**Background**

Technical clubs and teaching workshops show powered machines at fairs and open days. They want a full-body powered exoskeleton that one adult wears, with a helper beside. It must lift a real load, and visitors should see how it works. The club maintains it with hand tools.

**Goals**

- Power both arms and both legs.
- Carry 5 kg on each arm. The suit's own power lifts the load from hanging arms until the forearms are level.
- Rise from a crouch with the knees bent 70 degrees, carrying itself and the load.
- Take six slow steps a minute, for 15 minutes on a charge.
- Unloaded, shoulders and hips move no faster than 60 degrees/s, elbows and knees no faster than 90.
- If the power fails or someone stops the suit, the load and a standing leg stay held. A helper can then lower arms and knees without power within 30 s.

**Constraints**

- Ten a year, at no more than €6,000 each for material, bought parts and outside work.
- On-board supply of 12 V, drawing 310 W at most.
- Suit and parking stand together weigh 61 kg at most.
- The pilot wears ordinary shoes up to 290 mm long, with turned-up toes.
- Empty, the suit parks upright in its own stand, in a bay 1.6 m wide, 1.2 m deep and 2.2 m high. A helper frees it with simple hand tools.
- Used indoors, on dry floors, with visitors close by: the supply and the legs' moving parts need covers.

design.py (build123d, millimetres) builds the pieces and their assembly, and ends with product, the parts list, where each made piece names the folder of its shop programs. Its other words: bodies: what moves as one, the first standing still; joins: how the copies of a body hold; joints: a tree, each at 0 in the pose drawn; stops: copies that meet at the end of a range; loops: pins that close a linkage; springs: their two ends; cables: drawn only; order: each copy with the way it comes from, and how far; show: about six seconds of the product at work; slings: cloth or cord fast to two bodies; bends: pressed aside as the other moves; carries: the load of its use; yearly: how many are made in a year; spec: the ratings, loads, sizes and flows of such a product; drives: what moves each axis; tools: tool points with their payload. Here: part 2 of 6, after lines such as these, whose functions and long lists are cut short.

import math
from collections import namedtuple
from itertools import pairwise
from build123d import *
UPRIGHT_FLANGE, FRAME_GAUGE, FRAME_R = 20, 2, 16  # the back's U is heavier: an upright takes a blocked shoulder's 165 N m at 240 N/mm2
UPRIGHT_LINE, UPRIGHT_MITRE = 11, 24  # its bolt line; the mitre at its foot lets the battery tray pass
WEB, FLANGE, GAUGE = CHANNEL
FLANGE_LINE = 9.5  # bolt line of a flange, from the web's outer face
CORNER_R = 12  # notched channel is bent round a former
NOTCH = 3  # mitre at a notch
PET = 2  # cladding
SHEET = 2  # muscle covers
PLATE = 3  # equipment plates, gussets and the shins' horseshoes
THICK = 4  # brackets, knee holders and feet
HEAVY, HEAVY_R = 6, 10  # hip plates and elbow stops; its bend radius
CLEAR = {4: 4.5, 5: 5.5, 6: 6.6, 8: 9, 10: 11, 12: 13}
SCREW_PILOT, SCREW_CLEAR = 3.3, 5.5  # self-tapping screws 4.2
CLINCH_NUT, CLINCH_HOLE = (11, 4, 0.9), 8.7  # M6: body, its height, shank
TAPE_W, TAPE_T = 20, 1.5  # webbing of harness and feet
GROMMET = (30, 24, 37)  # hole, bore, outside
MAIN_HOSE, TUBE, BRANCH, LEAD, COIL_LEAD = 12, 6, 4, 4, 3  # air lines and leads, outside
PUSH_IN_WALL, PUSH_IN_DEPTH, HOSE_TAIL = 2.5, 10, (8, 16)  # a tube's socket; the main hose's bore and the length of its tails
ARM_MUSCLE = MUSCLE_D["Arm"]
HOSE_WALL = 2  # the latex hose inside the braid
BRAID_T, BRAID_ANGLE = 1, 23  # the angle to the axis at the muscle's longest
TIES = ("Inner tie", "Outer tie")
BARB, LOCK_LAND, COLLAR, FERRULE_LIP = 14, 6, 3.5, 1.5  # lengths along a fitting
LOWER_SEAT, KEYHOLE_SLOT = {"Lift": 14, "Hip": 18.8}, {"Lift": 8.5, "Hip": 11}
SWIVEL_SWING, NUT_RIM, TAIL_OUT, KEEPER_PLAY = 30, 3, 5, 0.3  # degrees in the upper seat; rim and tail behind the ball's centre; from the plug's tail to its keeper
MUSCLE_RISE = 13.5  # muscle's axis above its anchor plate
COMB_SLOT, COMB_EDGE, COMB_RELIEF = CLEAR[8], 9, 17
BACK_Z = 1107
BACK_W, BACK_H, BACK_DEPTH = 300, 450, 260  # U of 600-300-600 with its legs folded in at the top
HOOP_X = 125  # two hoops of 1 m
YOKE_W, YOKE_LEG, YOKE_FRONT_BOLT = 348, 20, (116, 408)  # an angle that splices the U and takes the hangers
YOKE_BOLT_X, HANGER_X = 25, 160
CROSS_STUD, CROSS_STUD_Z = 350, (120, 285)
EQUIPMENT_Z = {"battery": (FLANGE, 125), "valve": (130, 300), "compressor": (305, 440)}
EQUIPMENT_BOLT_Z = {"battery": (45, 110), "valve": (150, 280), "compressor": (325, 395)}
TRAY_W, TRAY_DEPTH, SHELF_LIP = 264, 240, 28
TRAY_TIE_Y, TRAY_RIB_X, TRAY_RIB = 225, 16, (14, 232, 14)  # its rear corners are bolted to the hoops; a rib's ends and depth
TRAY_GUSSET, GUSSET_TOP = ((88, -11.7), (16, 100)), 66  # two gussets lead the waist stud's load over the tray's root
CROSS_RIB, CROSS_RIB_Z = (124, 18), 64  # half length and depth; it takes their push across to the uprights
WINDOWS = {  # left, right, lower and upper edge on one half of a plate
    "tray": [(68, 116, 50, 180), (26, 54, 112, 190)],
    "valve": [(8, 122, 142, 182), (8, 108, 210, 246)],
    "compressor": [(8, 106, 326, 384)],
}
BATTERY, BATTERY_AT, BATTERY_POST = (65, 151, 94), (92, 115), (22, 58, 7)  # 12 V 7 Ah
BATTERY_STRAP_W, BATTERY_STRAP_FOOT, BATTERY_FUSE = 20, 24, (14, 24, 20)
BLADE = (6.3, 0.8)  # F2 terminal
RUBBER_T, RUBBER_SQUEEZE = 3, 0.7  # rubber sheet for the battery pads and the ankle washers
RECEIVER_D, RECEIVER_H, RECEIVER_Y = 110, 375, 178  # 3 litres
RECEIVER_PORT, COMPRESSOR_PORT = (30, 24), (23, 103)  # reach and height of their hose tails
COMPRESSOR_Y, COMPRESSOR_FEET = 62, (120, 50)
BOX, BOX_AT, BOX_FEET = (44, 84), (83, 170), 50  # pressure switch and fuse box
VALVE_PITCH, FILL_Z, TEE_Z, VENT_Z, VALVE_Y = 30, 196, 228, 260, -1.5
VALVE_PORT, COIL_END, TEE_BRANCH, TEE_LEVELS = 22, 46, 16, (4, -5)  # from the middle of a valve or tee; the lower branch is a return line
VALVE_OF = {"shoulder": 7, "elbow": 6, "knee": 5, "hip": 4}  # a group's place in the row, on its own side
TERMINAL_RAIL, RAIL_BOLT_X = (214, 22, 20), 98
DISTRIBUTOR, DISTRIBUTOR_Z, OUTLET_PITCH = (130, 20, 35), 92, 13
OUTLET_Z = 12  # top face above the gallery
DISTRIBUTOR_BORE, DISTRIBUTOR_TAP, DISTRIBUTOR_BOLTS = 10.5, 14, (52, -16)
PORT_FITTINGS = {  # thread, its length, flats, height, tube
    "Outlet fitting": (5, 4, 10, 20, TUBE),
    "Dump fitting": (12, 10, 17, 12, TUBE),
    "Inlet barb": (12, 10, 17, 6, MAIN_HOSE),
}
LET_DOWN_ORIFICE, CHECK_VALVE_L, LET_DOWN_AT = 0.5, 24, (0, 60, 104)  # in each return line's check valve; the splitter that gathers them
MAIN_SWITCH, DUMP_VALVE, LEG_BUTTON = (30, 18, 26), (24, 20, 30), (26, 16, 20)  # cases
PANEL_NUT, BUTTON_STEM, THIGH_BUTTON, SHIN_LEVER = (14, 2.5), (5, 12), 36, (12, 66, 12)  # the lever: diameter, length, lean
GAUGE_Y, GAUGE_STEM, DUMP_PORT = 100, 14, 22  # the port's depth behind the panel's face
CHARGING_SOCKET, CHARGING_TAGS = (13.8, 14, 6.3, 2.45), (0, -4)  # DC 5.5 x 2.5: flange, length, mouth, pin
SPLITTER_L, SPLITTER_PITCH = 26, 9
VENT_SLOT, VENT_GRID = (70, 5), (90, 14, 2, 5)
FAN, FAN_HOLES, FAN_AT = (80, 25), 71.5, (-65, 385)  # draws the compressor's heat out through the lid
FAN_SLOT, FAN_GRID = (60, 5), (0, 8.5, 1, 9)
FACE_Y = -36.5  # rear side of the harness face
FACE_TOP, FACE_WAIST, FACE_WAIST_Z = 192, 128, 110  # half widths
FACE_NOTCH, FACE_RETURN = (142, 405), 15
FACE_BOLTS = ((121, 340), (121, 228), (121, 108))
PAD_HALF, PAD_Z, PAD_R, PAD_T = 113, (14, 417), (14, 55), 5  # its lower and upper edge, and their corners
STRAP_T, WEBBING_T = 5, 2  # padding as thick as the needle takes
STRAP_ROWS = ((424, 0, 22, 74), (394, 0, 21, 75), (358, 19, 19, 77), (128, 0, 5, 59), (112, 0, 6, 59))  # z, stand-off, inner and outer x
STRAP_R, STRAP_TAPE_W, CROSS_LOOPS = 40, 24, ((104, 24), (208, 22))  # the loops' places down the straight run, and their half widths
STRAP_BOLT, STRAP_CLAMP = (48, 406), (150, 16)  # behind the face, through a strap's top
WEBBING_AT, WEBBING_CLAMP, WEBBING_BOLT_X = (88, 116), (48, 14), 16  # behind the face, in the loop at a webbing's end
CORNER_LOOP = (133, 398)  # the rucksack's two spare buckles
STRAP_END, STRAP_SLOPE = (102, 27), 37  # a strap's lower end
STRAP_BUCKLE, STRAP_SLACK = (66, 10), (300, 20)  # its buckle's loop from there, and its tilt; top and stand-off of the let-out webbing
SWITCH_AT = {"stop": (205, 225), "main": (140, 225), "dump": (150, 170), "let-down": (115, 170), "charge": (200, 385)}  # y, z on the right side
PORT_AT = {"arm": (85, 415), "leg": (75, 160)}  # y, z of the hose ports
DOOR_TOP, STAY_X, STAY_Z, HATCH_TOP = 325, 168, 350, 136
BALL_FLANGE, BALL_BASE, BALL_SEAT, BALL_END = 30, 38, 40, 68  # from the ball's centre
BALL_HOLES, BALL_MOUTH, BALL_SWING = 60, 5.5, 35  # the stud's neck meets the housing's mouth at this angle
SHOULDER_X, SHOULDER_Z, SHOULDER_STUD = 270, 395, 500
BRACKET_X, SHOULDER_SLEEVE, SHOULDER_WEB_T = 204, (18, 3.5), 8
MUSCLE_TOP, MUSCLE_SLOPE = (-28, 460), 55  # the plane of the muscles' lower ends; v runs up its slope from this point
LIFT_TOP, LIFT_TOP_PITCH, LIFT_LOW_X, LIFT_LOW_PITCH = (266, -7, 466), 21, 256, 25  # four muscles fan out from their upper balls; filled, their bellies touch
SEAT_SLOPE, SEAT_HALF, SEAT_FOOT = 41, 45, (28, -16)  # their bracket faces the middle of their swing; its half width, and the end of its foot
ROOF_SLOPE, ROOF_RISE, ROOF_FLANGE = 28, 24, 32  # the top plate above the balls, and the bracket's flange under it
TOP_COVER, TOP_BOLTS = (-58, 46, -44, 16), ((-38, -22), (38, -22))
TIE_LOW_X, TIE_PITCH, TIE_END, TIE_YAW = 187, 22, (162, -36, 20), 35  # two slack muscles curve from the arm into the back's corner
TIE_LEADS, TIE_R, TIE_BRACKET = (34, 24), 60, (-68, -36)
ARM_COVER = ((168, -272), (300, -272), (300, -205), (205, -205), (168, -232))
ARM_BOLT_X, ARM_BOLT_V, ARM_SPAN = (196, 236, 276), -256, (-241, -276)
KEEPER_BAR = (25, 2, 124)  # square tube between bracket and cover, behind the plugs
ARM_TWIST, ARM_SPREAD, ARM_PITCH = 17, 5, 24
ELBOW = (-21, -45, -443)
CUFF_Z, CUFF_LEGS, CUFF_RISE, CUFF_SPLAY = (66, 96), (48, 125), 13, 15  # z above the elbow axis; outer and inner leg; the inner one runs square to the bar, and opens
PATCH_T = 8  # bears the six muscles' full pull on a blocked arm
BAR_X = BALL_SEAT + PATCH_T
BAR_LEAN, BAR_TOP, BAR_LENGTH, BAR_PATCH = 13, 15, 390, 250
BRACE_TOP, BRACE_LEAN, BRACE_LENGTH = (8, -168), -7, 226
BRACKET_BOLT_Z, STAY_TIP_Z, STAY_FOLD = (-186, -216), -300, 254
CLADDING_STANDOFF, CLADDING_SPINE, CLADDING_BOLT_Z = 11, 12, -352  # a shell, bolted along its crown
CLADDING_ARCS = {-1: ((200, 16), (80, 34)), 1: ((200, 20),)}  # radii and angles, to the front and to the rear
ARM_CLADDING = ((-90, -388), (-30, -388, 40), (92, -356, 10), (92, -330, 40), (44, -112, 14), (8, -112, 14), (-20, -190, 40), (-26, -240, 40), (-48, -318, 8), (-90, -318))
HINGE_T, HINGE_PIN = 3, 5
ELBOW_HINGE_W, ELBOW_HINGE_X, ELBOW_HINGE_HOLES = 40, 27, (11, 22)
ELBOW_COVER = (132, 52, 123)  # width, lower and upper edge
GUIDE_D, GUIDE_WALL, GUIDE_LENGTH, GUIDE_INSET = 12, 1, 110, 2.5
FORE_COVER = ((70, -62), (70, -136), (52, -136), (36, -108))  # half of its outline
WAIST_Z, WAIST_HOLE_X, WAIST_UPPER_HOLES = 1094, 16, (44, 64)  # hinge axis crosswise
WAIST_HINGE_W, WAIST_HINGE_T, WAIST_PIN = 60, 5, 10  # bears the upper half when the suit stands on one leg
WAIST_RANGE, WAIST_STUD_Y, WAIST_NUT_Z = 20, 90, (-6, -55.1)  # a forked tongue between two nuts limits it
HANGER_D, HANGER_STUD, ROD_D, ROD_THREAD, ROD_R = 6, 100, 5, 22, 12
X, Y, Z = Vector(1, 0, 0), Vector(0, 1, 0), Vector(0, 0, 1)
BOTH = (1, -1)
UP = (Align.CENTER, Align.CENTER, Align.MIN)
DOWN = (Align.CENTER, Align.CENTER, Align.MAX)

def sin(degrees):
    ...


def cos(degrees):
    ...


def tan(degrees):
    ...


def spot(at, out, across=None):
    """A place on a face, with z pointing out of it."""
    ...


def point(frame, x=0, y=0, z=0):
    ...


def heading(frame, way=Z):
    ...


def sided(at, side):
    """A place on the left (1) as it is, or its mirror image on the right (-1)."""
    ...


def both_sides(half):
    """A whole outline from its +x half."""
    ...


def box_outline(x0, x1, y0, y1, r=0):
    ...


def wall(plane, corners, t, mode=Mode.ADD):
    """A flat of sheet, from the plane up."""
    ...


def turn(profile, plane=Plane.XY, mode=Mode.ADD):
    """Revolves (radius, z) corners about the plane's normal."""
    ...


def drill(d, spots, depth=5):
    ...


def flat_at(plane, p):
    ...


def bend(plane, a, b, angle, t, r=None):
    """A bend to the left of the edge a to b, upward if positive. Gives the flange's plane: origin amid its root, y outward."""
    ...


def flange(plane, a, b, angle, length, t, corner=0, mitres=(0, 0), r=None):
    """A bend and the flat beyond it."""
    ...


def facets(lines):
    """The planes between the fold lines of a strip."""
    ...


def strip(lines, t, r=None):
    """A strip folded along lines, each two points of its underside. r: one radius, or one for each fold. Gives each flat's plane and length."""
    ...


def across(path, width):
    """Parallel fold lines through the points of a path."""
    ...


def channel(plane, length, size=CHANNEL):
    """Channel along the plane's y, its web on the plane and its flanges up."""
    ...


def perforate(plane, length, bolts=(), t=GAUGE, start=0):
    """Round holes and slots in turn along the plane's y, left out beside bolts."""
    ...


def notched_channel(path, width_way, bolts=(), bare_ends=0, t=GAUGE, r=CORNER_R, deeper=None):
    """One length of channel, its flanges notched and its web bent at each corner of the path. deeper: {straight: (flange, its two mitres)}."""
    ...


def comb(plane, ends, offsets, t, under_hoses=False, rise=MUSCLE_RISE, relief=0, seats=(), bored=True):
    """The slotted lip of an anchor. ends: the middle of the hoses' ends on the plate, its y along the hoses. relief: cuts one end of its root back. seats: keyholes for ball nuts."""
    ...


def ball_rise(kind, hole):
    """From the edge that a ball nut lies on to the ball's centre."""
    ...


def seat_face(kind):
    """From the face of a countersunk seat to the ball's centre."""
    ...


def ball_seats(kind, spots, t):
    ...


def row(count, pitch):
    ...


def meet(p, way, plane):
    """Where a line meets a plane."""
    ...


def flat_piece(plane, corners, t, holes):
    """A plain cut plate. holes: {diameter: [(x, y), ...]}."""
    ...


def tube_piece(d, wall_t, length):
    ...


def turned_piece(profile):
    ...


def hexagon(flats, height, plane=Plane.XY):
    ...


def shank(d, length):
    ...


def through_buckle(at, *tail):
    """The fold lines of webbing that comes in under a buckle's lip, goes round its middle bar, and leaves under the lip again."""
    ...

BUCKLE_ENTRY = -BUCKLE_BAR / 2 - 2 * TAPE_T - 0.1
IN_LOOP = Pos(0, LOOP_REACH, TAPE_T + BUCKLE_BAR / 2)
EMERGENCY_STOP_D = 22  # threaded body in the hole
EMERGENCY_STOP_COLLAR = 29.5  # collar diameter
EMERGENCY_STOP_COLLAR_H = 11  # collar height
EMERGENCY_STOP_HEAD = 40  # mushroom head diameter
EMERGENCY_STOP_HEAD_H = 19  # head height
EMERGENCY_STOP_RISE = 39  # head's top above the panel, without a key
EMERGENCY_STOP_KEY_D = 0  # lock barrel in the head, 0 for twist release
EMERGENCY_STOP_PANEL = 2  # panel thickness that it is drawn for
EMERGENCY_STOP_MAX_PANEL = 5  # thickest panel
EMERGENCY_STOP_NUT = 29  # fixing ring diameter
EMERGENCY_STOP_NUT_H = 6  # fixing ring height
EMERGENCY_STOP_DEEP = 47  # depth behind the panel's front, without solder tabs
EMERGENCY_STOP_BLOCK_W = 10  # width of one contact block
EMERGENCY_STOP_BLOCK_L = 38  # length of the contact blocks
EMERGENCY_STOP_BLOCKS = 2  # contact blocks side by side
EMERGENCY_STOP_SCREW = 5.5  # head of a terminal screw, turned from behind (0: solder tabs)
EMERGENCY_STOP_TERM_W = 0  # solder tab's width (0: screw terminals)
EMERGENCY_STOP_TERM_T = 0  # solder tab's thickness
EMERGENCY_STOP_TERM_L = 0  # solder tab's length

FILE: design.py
def make_emergency_stop_head():
    with BuildPart() as head:
        with Locations((0, 0, EMERGENCY_STOP_RISE - EMERGENCY_STOP_HEAD_H / 2)):
            Cylinder(EMERGENCY_STOP_HEAD / 2, EMERGENCY_STOP_HEAD_H)
        fillet(head.edges().group_by(Axis.Z)[-1], 0.5 * EMERGENCY_STOP_HEAD_H)
        fillet(head.edges().group_by(Axis.Z)[0], 1.5)
        with Locations((0, 0, EMERGENCY_STOP_COLLAR_H - 0.8)):
            Cylinder(0.41 * EMERGENCY_STOP_D, EMERGENCY_STOP_RISE - EMERGENCY_STOP_COLLAR_H - 2, align=(Align.CENTER, Align.CENTER, Align.MIN))
        if EMERGENCY_STOP_KEY_D:
            with Locations((0, 0, EMERGENCY_STOP_RISE - 1)):
                Cylinder(EMERGENCY_STOP_KEY_D / 2, 5, align=(Align.CENTER, Align.CENTER, Align.MIN))
            with Locations((0, 0, EMERGENCY_STOP_RISE + 4)):
                Box(2, 0.55 * EMERGENCY_STOP_KEY_D, 6, mode=Mode.SUBTRACT)  # keyway
        else:
            with BuildSketch(Plane.XY.offset(EMERGENCY_STOP_RISE)):  # arrows that show the way to turn
                for a in (0, 120, 240):
                    SlotArc(CenterArc((0, 0), 0.19 * EMERGENCY_STOP_HEAD, a, 60), 0.035 * EMERGENCY_STOP_HEAD)
                    with Locations(Location((0.19 * EMERGENCY_STOP_HEAD * math.cos(math.radians(a)), 0.19 * EMERGENCY_STOP_HEAD * math.sin(math.radians(a)), 0), (0, 0, a + 30))):
                        RegularPolygon(0.07 * EMERGENCY_STOP_HEAD, 3)
            extrude(amount=-0.7, mode=Mode.SUBTRACT)
    return head.part


def make_emergency_stop_nut():
    with BuildPart() as nut:
        with Locations((0, 0, -EMERGENCY_STOP_PANEL - EMERGENCY_STOP_NUT_H / 2)):
            Cylinder(EMERGENCY_STOP_NUT / 2, EMERGENCY_STOP_NUT_H)
            with PolarLocations(EMERGENCY_STOP_NUT / 2, 12):
                Cylinder(0.05 * EMERGENCY_STOP_NUT, EMERGENCY_STOP_NUT_H, mode=Mode.SUBTRACT)
            Cylinder(EMERGENCY_STOP_D / 2, EMERGENCY_STOP_NUT_H, mode=Mode.SUBTRACT)
    return nut.part


def make_emergency_stop_contacts():
    top = -EMERGENCY_STOP_MAX_PANEL - EMERGENCY_STOP_NUT_H - 2
    with BuildPart() as contacts:
        with Locations((0, 0, top - 3)):
            Box(EMERGENCY_STOP_COLLAR, EMERGENCY_STOP_COLLAR, 6)  # coupling on the body's end
        fillet(contacts.edges().filter_by(Axis.Z), 2)
        with Locations((0, 0, (top - 6 - EMERGENCY_STOP_DEEP) / 2)):
            with GridLocations(EMERGENCY_STOP_BLOCK_W, 0, EMERGENCY_STOP_BLOCKS, 1):
                Box(EMERGENCY_STOP_BLOCK_W - 0.3, EMERGENCY_STOP_BLOCK_L, EMERGENCY_STOP_DEEP + top - 6)
        if EMERGENCY_STOP_SCREW:
            with GridLocations(EMERGENCY_STOP_BLOCK_W, EMERGENCY_STOP_BLOCK_L, EMERGENCY_STOP_BLOCKS, 2):
                with Locations((0, 0, 8 - EMERGENCY_STOP_DEEP)):
                    Box(4.5, 12, 4.5, mode=Mode.SUBTRACT)  # the wire goes in at the block's end
            with GridLocations(EMERGENCY_STOP_BLOCK_W, EMERGENCY_STOP_BLOCK_L - 10, EMERGENCY_STOP_BLOCKS, 2):
                with Locations((0, 0, -EMERGENCY_STOP_DEEP)):
                    Cylinder(EMERGENCY_STOP_SCREW / 2 + 0.5, 6, mode=Mode.SUBTRACT)
                with Locations((0, 0, 2.2 - EMERGENCY_STOP_DEEP)):
                    Cylinder(EMERGENCY_STOP_SCREW / 2, 2.4)  # terminal screw, sunk
                with Locations((0, 0, 1 - EMERGENCY_STOP_DEEP)):
                    Box(EMERGENCY_STOP_SCREW, 1, 1.6, mode=Mode.SUBTRACT)
        else:
            with Locations((0, 0, -EMERGENCY_STOP_DEEP - EMERGENCY_STOP_TERM_L / 2)):
                with GridLocations(EMERGENCY_STOP_BLOCK_W, EMERGENCY_STOP_BLOCK_L - 1.6 * EMERGENCY_STOP_TERM_W, EMERGENCY_STOP_BLOCKS, 2):
                    Box(EMERGENCY_STOP_TERM_W, EMERGENCY_STOP_TERM_T, EMERGENCY_STOP_TERM_L)
    return contacts.part


# ================================================================ back
def on_plate(x, z):
    return spot((x, -WEB / 2 - PLATE, z), -Y)


BACK = Pos(0, 0, BACK_Z)
HALF_W = BACK_W / 2
PLATE_Y = -WEB / 2 - PLATE  # front face of the equipment plates
HOOP_TOP = BACK_H + THICK + GAUGE
LID_TOP = HOOP_TOP + PET
TRAY_TOP, SHELF_TOP = EQUIPMENT_Z["battery"][0] + PLATE, EQUIPMENT_Z["compressor"][0] + PLATE
SHELF_HALF = HOOP_X - WEB / 2
SHOULDER_STUD_Z = [SHOULDER_Z + k * BALL_HOLES / 2 for k in BOTH]
VALVE_X = row(8, VALVE_PITCH)
VALVE_GROUP = {k * VALVE_X[place]: group for group, place in VALVE_OF.items() for k in BOTH}
RETURN_X = [x for x in VALVE_X if VALVE_GROUP[x] != "hip"]  # the groups that keep their air with no current

YOKE_BOLTS = [spot((k * YOKE_BOLT_X, 0, BACK_H + THICK), Z) for k in BOTH]
HOOP_BOLTS = [spot((0, 0, HOOP_TOP), Z), spot((0, 0, -GAUGE), -Z)]
LID_SCREWS = [spot((0, y, LID_TOP), Z) for y in (50, BACK_DEPTH - 35)]
FLOOR_SCREWS = [spot((0, y, -GAUGE - PET), -Z) for y in (50, TRAY_TIE_Y - 25)]
TRAY_TIE = spot((0, TRAY_TIE_Y, -GAUGE), -Z)
DOOR_SCREWS = [spot((0, BACK_DEPTH + PET, z), Y) for z in (35, DOOR_TOP - 15)]
STAY_ROOT = spot((0, BACK_DEPTH + PET, STAY_Z), Y)
SIDE_SCREWS, HATCH_SCREWS = [(0, 180), (0, 250)], [(0, 75)]
PLATE_BOLTS = {name: [on_plate(k * (HALF_W - UPRIGHT_LINE), z) for z in levels for k in BOTH] for name, levels in EQUIPMENT_BOLT_Z.items()}
FACE_SPOTS, STRAP_SPOTS, YOKE_FRONT_BOLTS = ([on_plate(k * x, z) for x, z in half for k in BOTH] for half in (FACE_BOLTS, [STRAP_BOLT], [YOKE_FRONT_BOLT]))
WEBBING_LEAN = math.degrees(math.atan2(STRAP_END[0] - WEBBING_AT[0], STRAP_SLACK[0] - WEBBING_AT[1]))
WEBBING_ANCHOR = spot(on_plate(*WEBBING_AT).position, -Y, X) * Rot(Z=-WEBBING_LEAN)  # y up along the webbing
WEBBING_SPOTS = [sided(WEBBING_ANCHOR * Pos(j * WEBBING_BOLT_X, 0), k) for j in BOTH for k in BOTH]
WAIST_BOLTS = [on_plate(k * WAIST_HOLE_X, WAIST_Z - BACK_Z + z) * Pos(0, 0, WAIST_HINGE_T) for z in WAIST_UPPER_HOLES for k in BOTH]
WAIST_STUD = Pos(0, WAIST_STUD_Y, TRAY_TOP)
DISTRIBUTOR_AT = Pos(0, DISTRIBUTOR[1] / 2 - WEB / 2, DISTRIBUTOR_Z)
DISTRIBUTOR_SPOTS = [on_plate(k * DISTRIBUTOR_BOLTS[0], DISTRIBUTOR_Z + DISTRIBUTOR_BOLTS[1]) for k in BOTH]
VALVE_SPOTS = [on_plate(x, z) for z in (FILL_Z, VENT_Z) for x in VALVE_X]
BATTERIES = [Pos(k * BATTERY_AT[0], BATTERY_AT[1], TRAY_TOP) for k in BOTH]
BATTERY_PAD_Z = BATTERY[2] - RUBBER_SQUEEZE
BATTERY_BOLTS = [Pos(0, k * (BATTERY[1] / 2 + BATTERY_STRAP_FOOT - 9), GAUGE) for k in BOTH]
COMPRESSOR_HOLES = [(j * COMPRESSOR_FEET[0] / 2, k * COMPRESSOR_FEET[1] / 2) for j in BOTH for k in BOTH]
RECEIVER_NECK = Vector(0, RECEIVER_Y, TRAY_TOP + RECEIVER_H + RECEIVER_PORT[1])
HOSE_ROOTS = [spot((0, COMPRESSOR_Y + COMPRESSOR_PORT[0] - HOSE_TAIL[1], SHELF_TOP + COMPRESSOR_PORT[1]), Y),
              *(spot(RECEIVER_NECK + way * (RECEIVER_PORT[0] - HOSE_TAIL[1]), way) for way in (-Y, X)),
              DISTRIBUTOR_AT * spot((DISTRIBUTOR[0] / 2 + PORT_FITTINGS["Inlet barb"][3], 0, 0), X)]
RAIL_AT = Pos(0, COMPRESSOR_Y + 46, SHELF_TOP - PLATE)
RAIL_BOLTS = [RAIL_AT * Pos(k * RAIL_BOLT_X, 0, PLATE) for k in BOTH]
FAN_SPOT = spot((FAN_AT[0], BACK_DEPTH, FAN_AT[1]), -Y, X)
FAN_BOLTS = [Pos(j * FAN_HOLES / 2, k * FAN_HOLES / 2) for j in BOTH for k in BOTH]
BOX_HOLES = [(0, k * BOX_FEET / 2) for k in BOTH]
SHELF_BOLTS = [spot((x, y, SHELF_TOP - PLATE), -Z) for x, y in [*((x, COMPRESSOR_Y + y) for x, y in COMPRESSOR_HOLES), *((k * BOX_AT[0], BOX_AT[1] + y) for k in BOTH for _, y in BOX_HOLES)]]


def on_hoops(spots):
    return [Pos(k * HOOP_X, 0, 0) * s for k in BOTH for s in spots]


def make_back_frame():
    studs = [spot((k * HALF_W, 0, z), X) for k in BOTH for z in SHOULDER_STUD_Z]
    screws = [spot((k * HALF_W, y, z), X) for k in BOTH for y, z in SIDE_SCREWS + HATCH_SCREWS]
    bolts = YOKE_BOLTS + on_hoops(HOOP_BOLTS)
    with BuildPart() as frame:
        uprights = {1: (UPRIGHT_FLANGE, NOTCH, UPRIGHT_MITRE), 3: (UPRIGHT_FLANGE, UPRIGHT_MITRE, NOTCH)}
        notched_channel(both_sides([(2, 0, BACK_H), (HALF_W, 0, BACK_H), (HALF_W, 0, 0)]), Y, studs + screws + bolts, t=FRAME_GAUGE, r=FRAME_R, deeper=uprights)
        drill(CLEAR[6], bolts, 8)
        drill(CLEAR[6], sum(PLATE_BOLTS.values(), []))
        drill(CLEAR[10], studs)
        drill(SCREW_PILOT, screws)
    return frame.part


def make_back_hoop():
    screws = LID_SCREWS + FLOOR_SCREWS + DOOR_SCREWS
    path = [(0, -WEB / 2, HOOP_TOP), (0, BACK_DEPTH, HOOP_TOP), (0, BACK_DEPTH, -GAUGE), (0, -WEB / 2, -GAUGE)]
    with BuildPart() as hoop:
        notched_channel(path, -X, [*HOOP_BOLTS, TRAY_TIE, STAY_ROOT, *screws], bare_ends=WEB + 2)
        drill(CLEAR[6], [*HOOP_BOLTS, TRAY_TIE])
        drill(CLINCH_HOLE, [STAY_ROOT])
        drill(SCREW_PILOT, screws)
        drill(CLEAR[6], [spot((0, BACK_DEPTH - FLANGE_LINE, z), X) for z in CROSS_STUD_Z], WEB)
    return hoop.part


def make_yoke():
    """Its front leg is bolted to the compressor plate, so that the suit's weight passes by the U's notched corners."""
    half, root, (x, z) = YOKE_W / 2, PLATE_Y + THICK, YOKE_FRONT_BOLT
    top, low = Plane.XY.offset(BACK_H), BACK_H - YOKE_LEG
    with BuildPart() as yoke:
        wall(top, both_sides([(half, root), (half, WEB / 2, 4)]), THICK)
        bend(top, (half, root), (-half, root), -90, THICK)
        wall(Plane((0, PLATE_Y, 0), X, -Y), both_sides([(x - 40, low, 10), (x - 12, z - 10, 6), (x + 14, z - 10, 6), (half, low, 4), (half, BACK_H - THICK)]), THICK)
        drill(CLEAR[6], YOKE_BOLTS + YOKE_FRONT_BOLTS + on_hoops(HOOP_BOLTS[:1]), 8)
        drill(CLEAR[HANGER_D], [Pos(k * HANGER_X, 0, BACK_H) for k in BOTH])
    return yoke.part


def windows(plane, name, t):
    for x0, x1, y0, y1 in WINDOWS.get(name, ()):
        for left, right in ((x0, x1), (-x1, -x0)):
            wall(plane, box_outline(left, right, y0, y1, 10), t, Mode.SUBTRACT)


def equipment_plate(name, shelf_half=0):
    """A 300 mm plate on the front of the U; gives the plane of the shelf that is bent back from its lower edge."""
    low, top = EQUIPMENT_Z[name]
    face, root = Plane((0, -WEB / 2, 0), X, -Y), low + 2 * PLATE
    foot = [(shelf_half, root), (shelf_half, root + 6), (HALF_W, root + 6, 3)] if shelf_half else [(HALF_W, low, 3)]
    wall(face, both_sides([*foot, (HALF_W, top, 3)]), PLATE)
    windows(face, name, PLATE)
    drill(CLEAR[6], PLATE_BOLTS[name] + FACE_SPOTS + STRAP_SPOTS + WEBBING_SPOTS + YOKE_FRONT_BOLTS)
    if shelf_half:
        bend(face, (shelf_half, root), (-shelf_half, root), -90, PLATE)
    return Plane.XY.offset(low)


def make_battery_plate():
    with BuildPart() as plate:
        tray = equipment_plate("battery", TRAY_W / 2)
        wall(tray, both_sides([(TRAY_W / 2, PLATE - WEB / 2), (TRAY_W / 2, TRAY_DEPTH, 6)]), PLATE)
        windows(tray, "tray", PLATE)
        drill(CLEAR[6], WAIST_BOLTS + DISTRIBUTOR_SPOTS + on_hoops([TRAY_TIE]), 25)
        drill(CLINCH_HOLE, [b * s for b in BATTERIES for s in BATTERY_BOLTS])
        drill(CLEAR[8], [WAIST_STUD])
        drill(CLEAR[12], [Pos(0, RECEIVER_Y, TRAY_TOP)])
    return plate.part


def make_tray_rib():
    """Welded under the tray on each side of the waist's stop stud"""
    front, rear, depth = TRAY_RIB
    return flat_piece(Plane.YZ.offset(-THICK / 2), [(front, 0), (front, -depth, 3), (RECEIVER_Y, -depth), (rear, -depth / 2, 3), (rear, 0)], THICK, {})


def make_tray_gusset():
    """Stands on the tray, along x from the plate; its corner is cut back for the bend."""
    length, height = math.dist(*TRAY_GUSSET), GUSSET_TOP - TRAY_TOP
    return flat_piece(Plane.XZ.offset(-PLATE / 2), [(6, 0), (length, 0), (length, 8, 3), (8, height, 3), (0, height), (0, 6)], PLATE, {})


def make_cross_rib():
    half, depth = CROSS_RIB
    return flat_piece(Plane.XY.offset(-THICK / 2), both_sides([(half, 0), (half, -depth / 2, 3), (TRAY_GUSSET[0][0], -depth)]), THICK, {})


def make_valve_plate():
    with BuildPart() as plate:
        equipment_plate("valve")
        drill(CLEAR[5], VALVE_SPOTS)
    return plate.part


def make_compressor_plate():
    rear = BACK_DEPTH - 1
    with BuildPart() as plate:
        half = SHELF_HALF - 2 * PLATE
        shelf = equipment_plate("compressor", half)
        wall(shelf, box_outline(-half, half, PLATE_Y + 2 * PLATE, rear), PLATE)
        flange(shelf, (-half, 2 * WEB), (-half, rear), -90, SHELF_LIP, PLATE, corner=4)
        flange(shelf, (half, rear), (half, 2 * WEB), -90, SHELF_LIP, PLATE, corner=4)
        drill(CLEAR[6], SHELF_BOLTS + RAIL_BOLTS)
        drill(RECEIVER_D + 1, [Pos(0, RECEIVER_Y, SHELF_TOP)])
        drill(CLEAR[6], [spot((0, BACK_DEPTH - FLANGE_LINE, CROSS_STUD_Z[1]), X)], HALF_W)
    return plate.part


def make_battery():
    with BuildPart() as battery:
        Box(*BATTERY, align=UP)
        fillet(battery.edges().filter_by(Axis.Z), 3)
        chamfer(battery.edges().group_by(Axis.Z)[-1], 1.5)
        with Locations(*((k * BATTERY_POST[0], BATTERY_POST[1], BATTERY[2]) for k in BOTH)):
            Box(*BLADE, BATTERY_POST[2], align=UP)
    return battery.part


def make_battery_strap():
    end, foot = BATTERY[1] / 2 + 0.3, BATTERY[1] / 2 + BATTERY_STRAP_FOOT
    path = [(0, y, z) for y, z in both_sides([(foot, 0), (end, 0), (end, BATTERY_PAD_Z + RUBBER_T)])]
    with BuildPart() as strap:
        strip(across(path, -X * BATTERY_STRAP_W), GAUGE)
        top, side = Plane.XY.offset(BATTERY_PAD_Z + RUBBER_T), BATTERY[0] / 2 + 0.3 - GAUGE
        wall(top, box_outline(-side, side, -20, 20), GAUGE)
        for k in BOTH:
            flange(top, (k * side, k * 20), (k * side, -k * 20), -90, 10, GAUGE, corner=3)
        drill(CLEAR[6], BATTERY_BOLTS)
    return strap.part


def make_battery_fuse():
    with BuildPart() as holder:
        Box(*BATTERY_FUSE, align=UP)
        fillet(holder.edges().filter_by(Axis.Z), 3)
        Box(*BLADE, BATTERY_POST[2], align=UP, mode=Mode.SUBTRACT)
    return holder.part


def make_battery_pad():
    half = BATTERY[1] / 2 - 15
    return flat_piece(Plane.XY, box_outline(-BATTERY_STRAP_W / 2, BATTERY_STRAP_W / 2, -half, half, 3), RUBBER_T, {})


def hose_tail(at, way):
    """A ridged tail for the main hose, from its root."""
    r, length = HOSE_TAIL[0] / 2, HOSE_TAIL[1]
    turn([(0, 0), (r, 0), (r, length - 6), (r + 0.5, length - 6), (r - 0.3, length), (0, length)], Plane(at, z_dir=way))


def push_in(at, way, d, length):
    """A socket for a tube, from its mouth back."""
    mouth = Plane(at, z_dir=way)
    turn([(0, -length), (d / 2 + PUSH_IN_WALL, -length), (d / 2 + PUSH_IN_WALL, 0, 0.8), (0, 0)], mouth)
    drill(d, [mouth.location], PUSH_IN_DEPTH)


def make_receiver():
    r, (reach, height) = RECEIVER_D / 2, RECEIVER_PORT
    neck = Z * (RECEIVER_H + height)
    with BuildPart() as receiver:
        turn([(0, -13), (6, -13), (6, 0), (r, 0, 22), (r, RECEIVER_H, 38), (7, RECEIVER_H), (7, RECEIVER_H + 56, 2), (0, RECEIVER_H + 56)])  # relief valve on top
        half = reach - HOSE_TAIL[1]
        wall(Plane.XY.offset(RECEIVER_H), box_outline(-half, half, -half, half, 8), height + half)
        for way in (X, -Y):
            hose_tail(neck + way * half, way)  # to the distributor; the inlet with its check valve
            push_in(neck - way * reach, -way, BRANCH, HOSE_TAIL[1])  # to the gauge; to the pressure switch
    return receiver.part


def make_compressor():
    with BuildPart() as compressor:
        wall(Plane.XY, box_outline(-72, 72, -35, 35, 8), 14)
        turn([(0, -92), (30, -92, 8), (30, 92, 8), (0, 92)], Plane((0, 0, 40), Y, X))  # motor and crankcases
        for k in BOTH:
            fins = [c for z in range(72, 96, 6) for c in ((17, z), (23, z), (23, z + 3), (17, z + 3))]
            turn([(0, 50), (17, 50), *fins, (17, 96), (23, 96), (23, 110, 4), (0, 110)], Plane((k * 62, 0, 0)))
        with Locations((0, 0, COMPRESSOR_PORT[1])):
            Cylinder(5, 90, rotation=(0, 90, 0))
            Box(14, 2 * (COMPRESSOR_PORT[0] - HOSE_TAIL[1]), 14)
        hose_tail((0, COMPRESSOR_PORT[0] - HOSE_TAIL[1], COMPRESSOR_PORT[1]), Y)
        drill(6, [Pos(*p) for p in COMPRESSOR_HOLES], 13)
    return compressor.part


def control_box(height):
    wall(Plane.XY, box_outline(-BOX[0] / 2, BOX[0] / 2, -BOX[1] / 2, BOX[1] / 2, 4), height)
    drill(6, [Pos(*p) for p in BOX_HOLES], 13)


def make_pressure_switch():
    with BuildPart() as switch:
        control_box(52)
        turn([(0, 52), (11, 52), (11, 58, 2), (0, 58)], Plane((0, RECEIVER_Y - BOX_AT[1], 0)))  # bellows
        push_in((0, RECEIVER_Y - BOX_AT[1], 70), Z, BRANCH, 12)
    return switch.part


def make_fuse_box():
    with BuildPart() as fuses:
        control_box(40)
        wall(Plane.XY.offset(40), box_outline(-14, 14, -34, -6, 2), 25)  # stop relay
        wall(Plane.XY.offset(40), box_outline(-10, 10, 8, 14, 1), 10)  # blade fuse
    return fuses.part


def make_valve():
    with BuildPart() as valve:
        Box(22, 22, 24)
        for way in (Z, -Z):
            push_in(way * VALVE_PORT, way, TUBE, PUSH_IN_DEPTH)
        turn([(0, 11), (13, 11), (13, 41, 2), (5, 41), (5, COIL_END), (0, COIL_END)], Plane((0, 0, 0), X, Y))  # coil
        drill(5, [spot((0, -11, 0), Y)], 8)
    return valve.part


def make_terminal_rail():
    length, depth, height = TERMINAL_RAIL
    with BuildPart() as rail:
        Box(length, depth, height, align=DOWN)
        with Locations(*((x, 0, -height) for x in row(19, 10))):
            Box(1, depth, 8, mode=Mode.SUBTRACT)
        drill(6, [Pos(k * RAIL_BOLT_X, 0) for k in BOTH], 13)
    return rail.part


def make_tube_tee(*tubes):
    """Its two stems are pushed into a fill and a vent valve."""
    r, body = TUBE / 2, TEE_Z - FILL_Z - VALVE_PORT
    with BuildPart() as tee:
        Cylinder(r + PUSH_IN_WALL + 0.5, 2 * body)
        Cylinder(r, 2 * (body + PUSH_IN_DEPTH))
        for d, z in zip(tubes, TEE_LEVELS):
            push_in((0, TEE_BRANCH, z), Y, d, TEE_BRANCH)
            drill(d - 1.5, [spot((0, TEE_BRANCH, z), Y)], TEE_BRANCH)
        Hole(r - 1)
    return tee.part


def make_exhaust_throttle():
    return turned_piece([(0, -PUSH_IN_DEPTH), (TUBE / 2, -PUSH_IN_DEPTH), (TUBE / 2, 0), (5, 0), (5, 12, 1), (3, 12), (3, 16), (0, 16)])


def make_check_valve():
    """Its stem is pushed into a tee's lower branch."""
    r, body, floor = BRANCH / 2, BRANCH / 2 + PUSH_IN_WALL, CHECK_VALVE_L - PUSH_IN_DEPTH
    return turned_piece([(r / 2, -PUSH_IN_DEPTH), (r, -PUSH_IN_DEPTH), (r, 0), (body, 0), (body, CHECK_VALVE_L, 0.8), (r, CHECK_VALVE_L), (r, floor), (r / 2, floor)])


def splitter_ports(count):
    r = SPLITTER_PITCH / 2 / sin(180 / count)
    return [Vector(r * cos(360 * k / count), r * sin(360 * k / count)) for k in range(count)]


def make_splitter(count):
    """The outlets face up at z = 0; the inlet is at the bottom."""
    r = splitter_ports(count)[0].X + SPLITTER_PITCH / 2
    with BuildPart() as splitter:
        turn([(0, -SPLITTER_L), (5.5, -SPLITTER_L, 1), (5.5, -17), (r, -12, 2), (r, -4), (0, -4)])
        with Locations(*splitter_ports(count)):
            Cylinder(4, 4, align=DOWN)
        drill(BRANCH, [Pos(p) for p in splitter_ports(count)], PUSH_IN_DEPTH)
        drill(TUBE, [Pos(0, 0, -SPLITTER_L)], PUSH_IN_DEPTH)
    return splitter.part


def make_distributor():
    length, depth, height = DISTRIBUTOR
    with BuildPart() as block:
        with Locations((0, 0, OUTLET_Z)):
            Box(length, depth, height, align=DOWN)
        drill(DISTRIBUTOR_BORE, [spot((0, 0, 0), X)], length)
        drill(12, [spot((k * length / 2, 0, 0), X) for k in BOTH], DISTRIBUTOR_TAP)  # M12 x 1.5
        drill(5, [Pos(x, 0, depth) for x in row(8, OUTLET_PITCH)], depth)  # M5
        drill(CLEAR[6], [spot((k * DISTRIBUTOR_BOLTS[0], 0, DISTRIBUTOR_BOLTS[1]), Y) for k in BOTH], depth)
    return block.part


def make_port_fitting(kind):
    thread_d, length, flats, height, d = PORT_FITTINGS[kind]
    with BuildPart() as fitting:
        hexagon(flats, height)
        turn([*shank(thread_d, length), (0, 0)])
        if d == MAIN_HOSE:
            hose_tail(Z * height, Z)
        else:
            drill(d, [Pos(0, 0, height)], PUSH_IN_DEPTH)
        Hole(thread_d / 4)
    return fitting.part


def make_gauge():
    r, floor = BRANCH / 2, PUSH_IN_DEPTH - GAUGE_STEM
    return turned_piece([(0, floor), (r, floor), (r, -GAUGE_STEM), (6, -GAUGE_STEM), (6, 0), (29, 0), (29, 8, 3), (14, 17, 20), (0, 18)])

def make_panel_switch(body):
    """A lever switch or toggle valve on an M12 bush, its case behind the panel."""
    with BuildPart() as switch:
        with Locations((0, 0, -PET)):
            Box(*body, align=DOWN)
            Cylinder(6, 11, align=UP)
        turn([(0, 1), (4, 1), (4, 3), (2.5, 3), (2.5, 9), (0, 9)], mode=Mode.SUBTRACT)
    return switch.part


def make_dump_valve():
    with BuildPart() as valve:
        add(make_panel_switch(DUMP_VALVE))
        drill(TUBE, [spot((0, -DUMP_VALVE[1] / 2, -DUMP_PORT), Y)], PUSH_IN_DEPTH)
    return valve.part


def make_charging_socket():
    rim, length, mouth, pin = CHARGING_SOCKET
    with BuildPart() as socket:
        turn([(0, -length), (6, -length), (6, 0), (rim / 2, 0), (rim / 2, 2, 0.5), (mouth / 2, 2), (mouth / 2, -8), (pin / 2, -8), (pin / 2, 1, 0.7), (0, 1)])
        with Locations(*((0, y, -length) for y in CHARGING_TAGS)):
            Box(2.2, 0.4, 4.5, align=DOWN)
    return socket.part


def make_switch_lever():
    return turned_piece([(0, 1), (4, 1), (4, 3), (2.5, 3), (2.5, 14), (4.8, 14), (4.8, 42, 3), (0, 42)])


def make_panel_nut():
    with BuildPart() as nut:
        hexagon(*PANEL_NUT)
        Hole(6)
    return nut.part


def make_leg_button():
    """A two-step switch on an M12 bush; its cap or lever is pushed on the stem."""
    with BuildPart() as switch:
        with Locations((0, 0, -PET)):
            Box(*LEG_BUTTON, align=DOWN)
            Cylinder(6, 7, align=UP)
        Cylinder(BUTTON_STEM[0] / 2, BUTTON_STEM[1], align=UP)
    return switch.part


def button_cap(d):
    r, top = BUTTON_STEM[0] / 2, BUTTON_STEM[1]
    turn([(0, top), (r, top), (r, top - 3), (d / 2, top - 3), (d / 2, top + 2, 3), (0, top + 2)])


def make_thigh_button():
    with BuildPart() as cap:
        button_cap(THIGH_BUTTON)
    return cap.part


def make_shin_lever():
    """Stands up along the calf panel, so that the calf presses on its side."""
    d, length, lean = SHIN_LEVER
    with BuildPart() as lever:
        button_cap(12)
        turn([(0, 4), (2, 4), (2, 16), (d / 2, 18), (d / 2, length, 3), (0, length)], Plane((0, 0, BUTTON_STEM[1] - 1.5), X, (0, cos(lean), sin(lean))))
    return lever.part


def make_fan():
    """Stands on its outlet side, where four struts carry the hub."""
    size, depth = FAN
    with BuildPart() as fan:
        wall(Plane.XY, box_outline(-size / 2, size / 2, -size / 2, size / 2, 4), depth)
        Hole(size / 2 - 2)
        drill(CLEAR[4], FAN_BOLTS, depth)
        Cylinder(0.2 * size, depth - 2, align=UP)
        with PolarLocations(0, 2, angular_range=180):
            Box(size, 3, 2, align=UP)
        with Locations((0, 0, depth / 2)), PolarLocations(0.3 * size, 7):
            Box(0.3 * size, 20, 1.2, rotation=(40, 0, 0))
    return fan.part


def make_lid():
    edge, front = HALF_W + PET, FACE_Y + 0.5
    with BuildPart() as lid:
        top = Plane.XY.offset(HOOP_TOP)
        wall(top, both_sides([(FACE_NOTCH[0] - 2, front, 3), (FACE_NOTCH[0] - 2, WEB, 3), (edge, WEB, 3), (edge, BACK_DEPTH - CORNER_R)]), PET)
        apron = bend(top, (-edge, BACK_DEPTH - CORNER_R), (edge, BACK_DEPTH - CORNER_R), -90, PET, CORNER_R)
        wall(apron, box_outline(-edge, edge, 0, HOOP_TOP - CORNER_R - DOOR_TOP - 1), PET)
        with BuildSketch(apron):  # the compressor's heat leaves here
            with Locations(flat_at(apron, FAN_SPOT.position)), GridLocations(*FAN_GRID):
                SlotOverall(*FAN_SLOT)
        extrude(amount=PET, mode=Mode.SUBTRACT)
        drill(CLEAR[4], [FAN_SPOT * at for at in FAN_BOLTS])
        drill(SCREW_CLEAR, on_hoops(LID_SCREWS))
        drill(7, on_hoops([STAY_ROOT]))
        drill(16, YOKE_BOLTS + on_hoops(HOOP_BOLTS[:1]))
        drill(CLEAR[12], [Pos(0, GAUGE_Y, LID_TOP)])
    return lid.part


def make_floor_panel():
    holes = [(s.position.X, s.position.Y) for s in on_hoops(FLOOR_SCREWS)]
    corners = both_sides([(10, WAIST_STUD_Y + 10, 8), (10, WEB / 2, 3), (HALF_W + PET, WEB / 2, 3), (HALF_W + PET, BACK_DEPTH + PET, 3)])
    return flat_piece(Plane.XY, corners, PET, {SCREW_CLEAR: holes, 30: [(0, RECEIVER_Y)], 16: both_sides([(HOOP_X, TRAY_TIE_Y)])})


def make_rear_door():
    with BuildPart() as door:
        face = Plane((0, BACK_DEPTH + PET, 0), X, -Y)
        wall(face, box_outline(-HALF_W - PET, HALF_W + PET, 0, DOOR_TOP, 3), PET)
        drill(SCREW_CLEAR, on_hoops(DOOR_SCREWS))
        with BuildSketch(face):  # air for the compressor
            with Locations((0, DOOR_TOP - 60)), GridLocations(*VENT_GRID):
                SlotOverall(*VENT_SLOT)
        extrude(amount=PET, mode=Mode.SUBTRACT)
    return door.part


def make_side_panel(side):
    step = SHOULDER_STUD_Z[1] - 20
    corners = [(-WEB / 2, HATCH_TOP + 1, 3), (BACK_DEPTH - 0.5, HATCH_TOP + 1, 3), (BACK_DEPTH - 0.5, HOOP_TOP - 0.5, CORNER_R), (FLANGE, HOOP_TOP - 0.5, 3), (FLANGE, step, 3), (-WEB / 2, step, 3)]
    holes = {SCREW_CLEAR: SIDE_SCREWS, CLEAR[6]: [(BACK_DEPTH - FLANGE_LINE, z) for z in CROSS_STUD_Z[1:]], GROMMET[0]: PORT_AT.values()}
    if side < 0:
        holes |= {22.3: [SWITCH_AT["stop"]], 12.4: [SWITCH_AT[name] for name in ("main", "dump", "let-down", "charge")]}  # IEC 60947-5-1 hole for the stop button
    return flat_piece(Plane.YZ.offset(-PET / 2), corners, PET, holes)


def make_battery_hatch():
    """Comes off alone, so that a battery is changed with all tubes in place"""
    holes = {SCREW_CLEAR: HATCH_SCREWS, CLEAR[6]: [(BACK_DEPTH - FLANGE_LINE, CROSS_STUD_Z[0])]}
    return flat_piece(Plane.YZ.offset(-PET / 2), box_outline(-WEB / 2, BACK_DEPTH - 0.5, 0, HATCH_TOP, 3), PET, holes)


def webbing_slots():
    """Where the adjusting webbing passes pad and face."""
    half, level = TAPE_W / 2 + 2, WEBBING_CLAMP[1] / 2 + 2 * TAPE_T
    for k in BOTH:
        wall(Plane(sided(WEBBING_ANCHOR, k)), box_outline(-half, half, level - 2.5, level + 2.5, 2), 40, Mode.SUBTRACT)


def make_harness_face():
    shoulder = FACE_WAIST + (FACE_TOP - FACE_WAIST) * (FACE_NOTCH[1] - FACE_WAIST_Z) / (BACK_H - FACE_WAIST_Z)
    edge = [(FACE_WAIST, 6), (FACE_WAIST, FACE_WAIST_Z), (shoulder, FACE_NOTCH[1])]
    with BuildPart() as panel:
        face = Plane((0, FACE_Y, 0), X, -Y)
        wall(face, both_sides([(FACE_WAIST - 40, 0), *edge, (*FACE_NOTCH, 4), (FACE_NOTCH[0], LID_TOP, 3)]), PET)
        for low, high in pairwise(Vector(p) for p in edge):
            a, b = high + (low - high).normalized() * 3, low + (high - low).normalized() * 3
            flange(face, (a.X, a.Y), (b.X, b.Y), -90, FACE_RETURN, PET, corner=3)
            flange(face, (-b.X, b.Y), (-a.X, a.Y), -90, FACE_RETURN, PET, corner=3)
        drill(CLEAR[6], FACE_SPOTS, 30)
        drill(CLEAR[4], [sided(CORNER_LOOP_SPOT, k) for k in BOTH])
        z, _, inner, outer = STRAP_ROWS[0]
        for k in BOTH:
            wall(face, box_outline(k * (inner - 2), k * (outer + 2), z - 0.5, z + STRAP_T + WEBBING_T + 0.5, 2), PET, Mode.SUBTRACT)
        webbing_slots()
    return panel.part


def make_back_pad():
    with BuildPart() as pad:
        wall(Plane((0, FACE_Y - PET, 0), X, -Y), both_sides([(PAD_HALF, z, r) for z, r in zip(PAD_Z, PAD_R)]), PAD_T)
        webbing_slots()
    return pad.part


def make_pad_binding():
    """The tape that is sewn round the pad's edge; its ends meet at the bottom."""
    path = both_sides([(0.5, PAD_Z[0]), *((PAD_HALF, z) for z in PAD_Z)])
    with BuildPart() as binding:
        strip(across([(x, FACE_Y - PET - PAD_T / 2, z) for x, z in path], Y * PAD_T), WEBBING_T, [*PAD_R, *PAD_R[::-1]])
    return binding.part


STRAP_Y = FACE_Y - PET - PAD_T
STRAP_LINES = [(Vector(outer, STRAP_Y - off, z), Vector(inner, STRAP_Y - off, z)) for z, off, inner, outer in STRAP_ROWS]
STRAP_LOOP = spot((STRAP_END[0], STRAP_Y - STRAP_T, STRAP_END[1]), -Y, X) * Rot(Z=-90 - STRAP_SLOPE) * Pos(0, -STRAP_BUCKLE[0])
STRAP_LOCK = STRAP_LOOP * IN_LOOP * Rot(X=STRAP_BUCKLE[1])
CORNER_LOOP_SPOT = spot((CORNER_LOOP[0], FACE_Y - PET, CORNER_LOOP[1]), -Y, -X)


def make_shoulder_strap():
    """Its top goes over the pad, through the face and down the compressor plate."""
    z, _, inner, outer = STRAP_ROWS[-1]
    behind = [[Vector(p.X, PLATE_Y - STRAP_T, level) for p in STRAP_LINES[0]] for level in (STRAP_BOLT[1] - 20, STRAP_ROWS[0][0])]
    with BuildPart() as strap:
        strip(behind + STRAP_LINES, STRAP_T, 2 * [STRAP_T] + 3 * [STRAP_R])
        wall(Plane((0, STRAP_Y, 0), X, -Y), [(inner, z), (16, 66, 70), (88, 12, 6), (112, 44, 6), (66, 82, 36), (outer, z)], STRAP_T)
        drill(7, STRAP_SPOTS[:1], 2 * STRAP_T)
    return strap.part


def make_clamp_bar(size, x):
    """Tapped, and drawn against an equipment plate from behind, so that no steel stands on the pad."""
    length, width = size
    return flat_piece(Plane.XY, box_outline(-length / 2, length / 2, -width / 2, width / 2, 4), HEAVY, {6: both_sides([(x, 0)])})  # M6


def make_adjusting_webbing():
    """From a sewn loop round its clamp to the strap's buckle. Let right out, it makes the strap 900 mm long and lies folded up the pad's edge"""
    (x, z), (top, off) = STRAP_END, STRAP_SLACK
    edge, front, pad = WEBBING_CLAMP[1] / 2, HEAVY + 2 * TAPE_T, WEBBING_ANCHOR.position.Y - STRAP_Y
    over = edge + 2 * TAPE_T
    loop = [(edge - 0.03, front + 11), (edge - 0.03, front), (-over, front), (-over, 0), (over, 0), (over, pad)]
    entry = meet(point(STRAP_LOCK, z=BUCKLE_ENTRY), heading(STRAP_LOCK, Y), Plane((0, STRAP_Y - STRAP_T - 3, 0), X, Y))
    folds = [([point(WEBBING_ANCHOR, 0, *p) for p in loop], heading(WEBBING_ANCHOR, X)),
             ([(x, STRAP_Y - y, level) for y, level in ((0, top), (8, top), (off, z + 30))], X - Z * tan(WEBBING_LEAN / 2)),
             ([(x, y, z) for y in (STRAP_Y - off, entry.Y)], X + Z * tan(45 - STRAP_SLOPE / 2)),
             ([entry], heading(STRAP_LOCK, -X))]
    with BuildPart() as webbing:
        strip([line for path, way in folds for line in across(path, way * TAPE_W)] + through_buckle(STRAP_LOCK, (7, -3.5)), TAPE_T)
    return webbing.part


def make_strap_webbing():
    """The tape down the whole front of a shoulder strap, with its two cross loops."""
    faces = [plane.offset(STRAP_T) for plane in facets(STRAP_LINES)]
    middles, half, crown = [(p + q) / 2 for p, q in STRAP_LINES], STRAP_TAPE_W / 2, Plane.XY.offset(STRAP_ROWS[0][0] + STRAP_T)
    path = [p + (a.z_dir + b.z_dir) * STRAP_T / (1 + a.z_dir.dot(b.z_dir)) for p, (a, b) in zip(middles, pairwise([crown, *faces, faces[-1]]))]
    low = Plane((0, STRAP_Y - STRAP_T, 0), X, -Y)
    with BuildPart() as tape:
        strip(across([(path[0].X, FACE_Y + 8, path[0].Z), *path], -X * STRAP_TAPE_W), WEBBING_T, [2 * STRAP_T] + 3 * [STRAP_R + STRAP_T])
        run = Plane(path[2], (path[3] - path[2]).cross(faces[2].z_dir), faces[2].z_dir)
        for y, reach in CROSS_LOOPS:
            wall(run, box_outline(-reach, reach, y - 6, y + 6), WEBBING_T)
        starts, ends = [path[-1] + X * k * half for k in BOTH], [point(STRAP_LOOP, -k * half, -8.5) for k in BOTH]
        edges = [[flat_at(low, a), (*flat_at(low, meet(b, heading(STRAP_LOOP, Y), Plane(a, z_dir=X))), 22 - k * half), flat_at(low, b)] for k, a, b in zip(BOTH, starts, ends)]
        wall(low, edges[0] + edges[1][::-1], WEBBING_T)
    return tape.part


# ================================================================ shoulder
def sloping(origin, angle):
    return Plane(origin, X, (0, -sin(angle), cos(angle)))


SLOPE, SEATS, ROOF = sloping((0, *MUSCLE_TOP), MUSCLE_SLOPE), sloping(LIFT_TOP, SEAT_SLOPE), sloping(LIFT_TOP, ROOF_SLOPE).offset(ROOF_RISE)
ARM = Pos(SHOULDER_X, 0, SHOULDER_Z) * Rot(Z=-ARM_TWIST) * Rot(Y=-ARM_SPREAD) * Rot(X=-ARM_PITCH)  # on the back
ARM_SLOPE = Plane(ARM.inverse() * SLOPE.location)
ARM_BOLTS = [(x, ARM_BOLT_V) for x in ARM_BOLT_X]
LIFT_LOW_V = ARM_BOLT_V + KEEPER_BAR[0] / 2 + KEEPER_PLAY + TAIL_OUT  # the lower balls
TIE_LOW_V = LIFT_LOW_V + ball_rise("Lift", LOWER_SEAT["Lift"]) + THICK + COLLAR  # the hoses' ends
LIFT_LOW = [LIFT_LOW_X + x for x in row(4, LIFT_LOW_PITCH)]
TIE_OFFSETS = row(2, TIE_PITCH)
TIE_TOP = Pos(*TIE_END) * Rot(Z=180 + TIE_YAW)
BAR_OUT = BAR_X + FLANGE  # the flanges' tips, which carry bracket and cladding
WEB_X = SHOULDER_X - BALL_BASE - SHOULDER_WEB_T
SEAT_SPOTS = [spot((x, -seat_face("Lift"), 0), Y) for x in row(4, LIFT_TOP_PITCH)]
SEAT_ROOF = SEATS.location.inverse() * ROOF.location


def stud_leg(front, rear, *between):
    """The outline that reaches from the two shoulder studs to an edge of a bracket."""
    top, bottom = (z + k * 12 for z, k in zip(SHOULDER_STUD_Z, BOTH))
    return [tuple(front)[1:], *between, (-12, bottom, 10), (14, bottom, 10), (18, top, 10), tuple(rear)[1:]]


def make_shoulder_bracket():
    """A Z whose web seats the four lifting muscles and whose top carries the cover; from the middle of their upper balls."""
    face, (end, foot) = -seat_face("Lift"), SEAT_FOOT
    path = [(0, end, foot), (0, face, foot), meet(Y * face, Z, Plane(SEAT_ROOF)), point(SEAT_ROOF, y=-ROOF_FLANGE)]
    with BuildPart() as bracket:
        strip(across(path, X * 2 * SEAT_HALF), THICK)
        ball_seats("Lift", SEAT_SPOTS, THICK)
        drill(6, [SEAT_ROOF * Pos(*p) for p in TOP_BOLTS])  # M6
    return bracket.part


def make_shoulder_web():
    """Welded under the bracket and trapped against the ball joint's flange, so that the pull goes straight to the ball"""
    end, foot = SEAT_FOOT
    corners = stud_leg(*(SEATS.from_local_coords((0, v, foot - THICK)) for v in (-THICK, end)), (-12, SHOULDER_STUD_Z[0] + 6, 10))
    return flat_piece(Plane.YZ.offset(-SHOULDER_WEB_T / 2), corners, SHOULDER_WEB_T, {CLEAR[10]: [(0, z) for z in SHOULDER_STUD_Z]})


def make_shoulder_sleeve(start, end):
    return tube_piece(*SHOULDER_SLEEVE, end - start)


def make_tie_bracket():
    """An angle on the two shoulder studs, which holds the ties in the corner of the back."""
    base, root, (low, high) = SLOPE.offset(TIE_END[2] - MUSCLE_RISE - THICK), BRACKET_X - 2 * THICK, TIE_BRACKET
    inner, outer = (tuple(point(TIE_TOP, k * (max(TIE_OFFSETS) + COMB_EDGE), y))[:2] for k, y in zip(BOTH, (24, 8)))
    with BuildPart() as angle:
        wall(Plane.YZ.offset(BRACKET_X), stud_leg(*(base.from_local_coords((0, v, -THICK)) for v in TIE_BRACKET), (-16, SHOULDER_Z - 12, 20)), -THICK)
        bend(base, (root, high), (root, low), -90, THICK)
        wall(base, [(root, low), (*inner, 4), tuple(point(TIE_TOP, max(TIE_OFFSETS) + COMB_EDGE, 8))[:2], outer, (root, high)], THICK)
        comb(base, TIE_TOP, TIE_OFFSETS, THICK, under_hoses=True)
        drill(CLEAR[10], [spot((BRACKET_X, 0, z), X) for z in SHOULDER_STUD_Z])
    return angle.part


def tie_muscle_ends(kind):
    """On the slope, with z into the hose."""
    x = TIE_OFFSETS[TIES.index(kind)]
    return TIE_TOP * spot((-x, 0, 0), Y, X), spot((TIE_LOW_X + x, TIE_LOW_V, 0), Y, X)


def make_tie_sleeve(kind):
    top, low = tie_muscle_ends(kind)
    with BuildPart() as sleeve:
        with BuildLine() as line:
            FilletPolyline(top.position, point(top, z=TIE_LEADS[0]), point(low, z=TIE_LEADS[1]), low.position, radius=TIE_R)
        with BuildSketch(Plane(top)):
            Circle(ARM_MUSCLE / 2)
            Circle(ARM_MUSCLE / 2 - BRAID_T - HOSE_WALL, mode=Mode.SUBTRACT)
        sweep(path=line.wire())
        with Locations(top, low):
            Cylinder(ARM_MUSCLE / 2 - BRAID_T, LOCK_LAND, align=UP, mode=Mode.SUBTRACT)
    return sleeve.part


def make_shoulder_cover():
    return flat_piece(Plane.YZ.offset(-SHEET / 2), box_outline(*TOP_COVER, 2), SHEET, {CLEAR[6]: TOP_BOLTS})


def make_keeper_bar():
    """Carries the arm bracket's cover, and keeps the slack muscles' balls in their keyholes"""
    size, t, length = KEEPER_BAR
    with BuildPart() as bar:
        with BuildSketch(Plane.YZ):
            Rectangle(size, size)
            Rectangle(size - 2 * t, size - 2 * t, mode=Mode.SUBTRACT)
        extrude(amount=length / 2, both=True)
        drill(CLEAR[6], [Pos(x - ARM_BOLT_X[1], 0) for x in ARM_BOLT_X], size)
    return bar.part


def make_arm_bracket_cover():
    return flat_piece(Plane.YZ.offset(-SHEET / 2), [(*p, 2) for p in ARM_COVER], SHEET, {CLEAR[6]: ARM_BOLTS})


# ================================================================ upper arm
AT_ELBOW = Pos(*ELBOW)
CUFF_FRONT = -HINGE_T / 2
ELBOW_MUSCLE_Y = CUFF_FRONT - THICK - MUSCLE_RISE
GUIDE_Z = (ELBOW_COVER[1] + GUIDE_INSET, FORE_COVER[0][1] - GUIDE_INSET)
CUFF_LEVELS = [ELBOW[2] + z for z in CUFF_Z]
HINGE_BOLT_X = [j * ELBOW_HINGE_X + k * ELBOW_HINGE_HOLES[0] for j in BOTH for k in BOTH]


def on_bar(z):
    return -z * tan(BAR_LEAN), z


def on_brace(z):
    return BRACE_TOP[0] + (BRACE_TOP[1] - z) * tan(BRACE_LEAN), z


CUFF_BOLTS = [on_brace(z) for z in CUFF_LEVELS]
WRAP_BOLTS = [on_bar((z + (on_bar(z)[0] - y) * tan(CUFF_RISE))) for y, z in CUFF_BOLTS]
BRACKET_BOLTS = [*map(on_brace, BRACKET_BOLT_Z), on_bar(BRACKET_BOLT_Z[1]), on_bar(BRACE_TOP[1] + 30)]
STAY_BOLT = on_brace(STAY_TIP_Z)
CLADDING_BOLTS = [BRACKET_BOLTS[3], (BRACKET_BOLTS[3][0], CLADDING_BOLT_Z)]


BAR_PLACE, BRACE_PLACE = (spot((0, 0, 0), X, (0, -cos(lean), -sin(lean))) for lean in (BAR_LEAN, BRACE_LEAN))


def make_upper_arm_bar():
    """From the ball stud down to the cuffs; its flanges are cut back round the nut."""
    web = Plane((0, BAR_TOP, 0))
    bolts = [Pos(0, math.hypot(*p)) for p in WRAP_BOLTS + BRACKET_BOLTS[2:]]
    with BuildPart() as bar:
        channel(web, BAR_LENGTH - 2 * BAR_TOP)
        wall(web, both_sides([(WEB / 2 - 2 * GAUGE, 0), (WEB / 2 - 2 * GAUGE, -2), (WEB / 2, -5), (WEB / 2, 2 - 2 * BAR_TOP, 8)]), GAUGE)
        perforate(web, BAR_LENGTH - 2 * BAR_TOP, bolts, start=BAR_PATCH - 2 * BAR_TOP)
        drill(CLEAR[6], bolts)
        drill(CLEAR[12], [Pos()])
    return bar.part


def make_upper_arm_patch():
    """Doubles the bar's web from the ball stud down to the bracket."""
    corners = both_sides([(WEB / 2 - GAUGE, BAR_TOP - BAR_PATCH, 6), (BAR_TOP + 2, BAR_TOP + 1, 10)])
    return flat_piece(Plane.YZ.offset(-PATCH_T / 2), corners, PATCH_T, {CLEAR[12]: [(0, 0)], CLEAR[6]: [(0, -math.hypot(*p)) for p in BRACKET_BOLTS[2:]]})


def make_upper_arm_brace():
    return straight_channel(BRACE_LENGTH, [(math.dist(BRACE_TOP, p), CLEAR[6]) for p in (*CUFF_BOLTS, *BRACKET_BOLTS[:2], STAY_BOLT)])


def make_upper_arm_cladding():
    low, top = (pick(corner[1] for corner in ARM_CLADDING) for pick in (min, max))
    crown, half = Plane((BAR_OUT + CLADDING_STANDOFF, CLADDING_BOLTS[0][0], (low + top) / 2), Y, X), (top - low) / 2 + 1
    with BuildPart() as form:
        wall(crown, box_outline(-CLADDING_SPINE / 2, CLADDING_SPINE / 2, -half, half), PET)
        for k, arcs in CLADDING_ARCS.items():
            face, edge = crown, [(k * CLADDING_SPINE / 2, j * k * half) for j in BOTH]
            for r, angle in arcs:
                face, edge = flange(face, *edge, -angle, 2 * PET, PET, r=r), [(-half, 2 * PET), (half, 2 * PET)]
        wall(Plane.YZ, ARM_CLADDING, 2 * BAR_OUT, Mode.INTERSECT)
    with BuildPart() as cladding:
        thicken([face for face in form.faces() if face.normal_at().X > 0.5], -PET)
        drill(CLEAR[6], [spot((crown.origin.X, *p), X) for p in CLADDING_BOLTS])
    return cladding.part
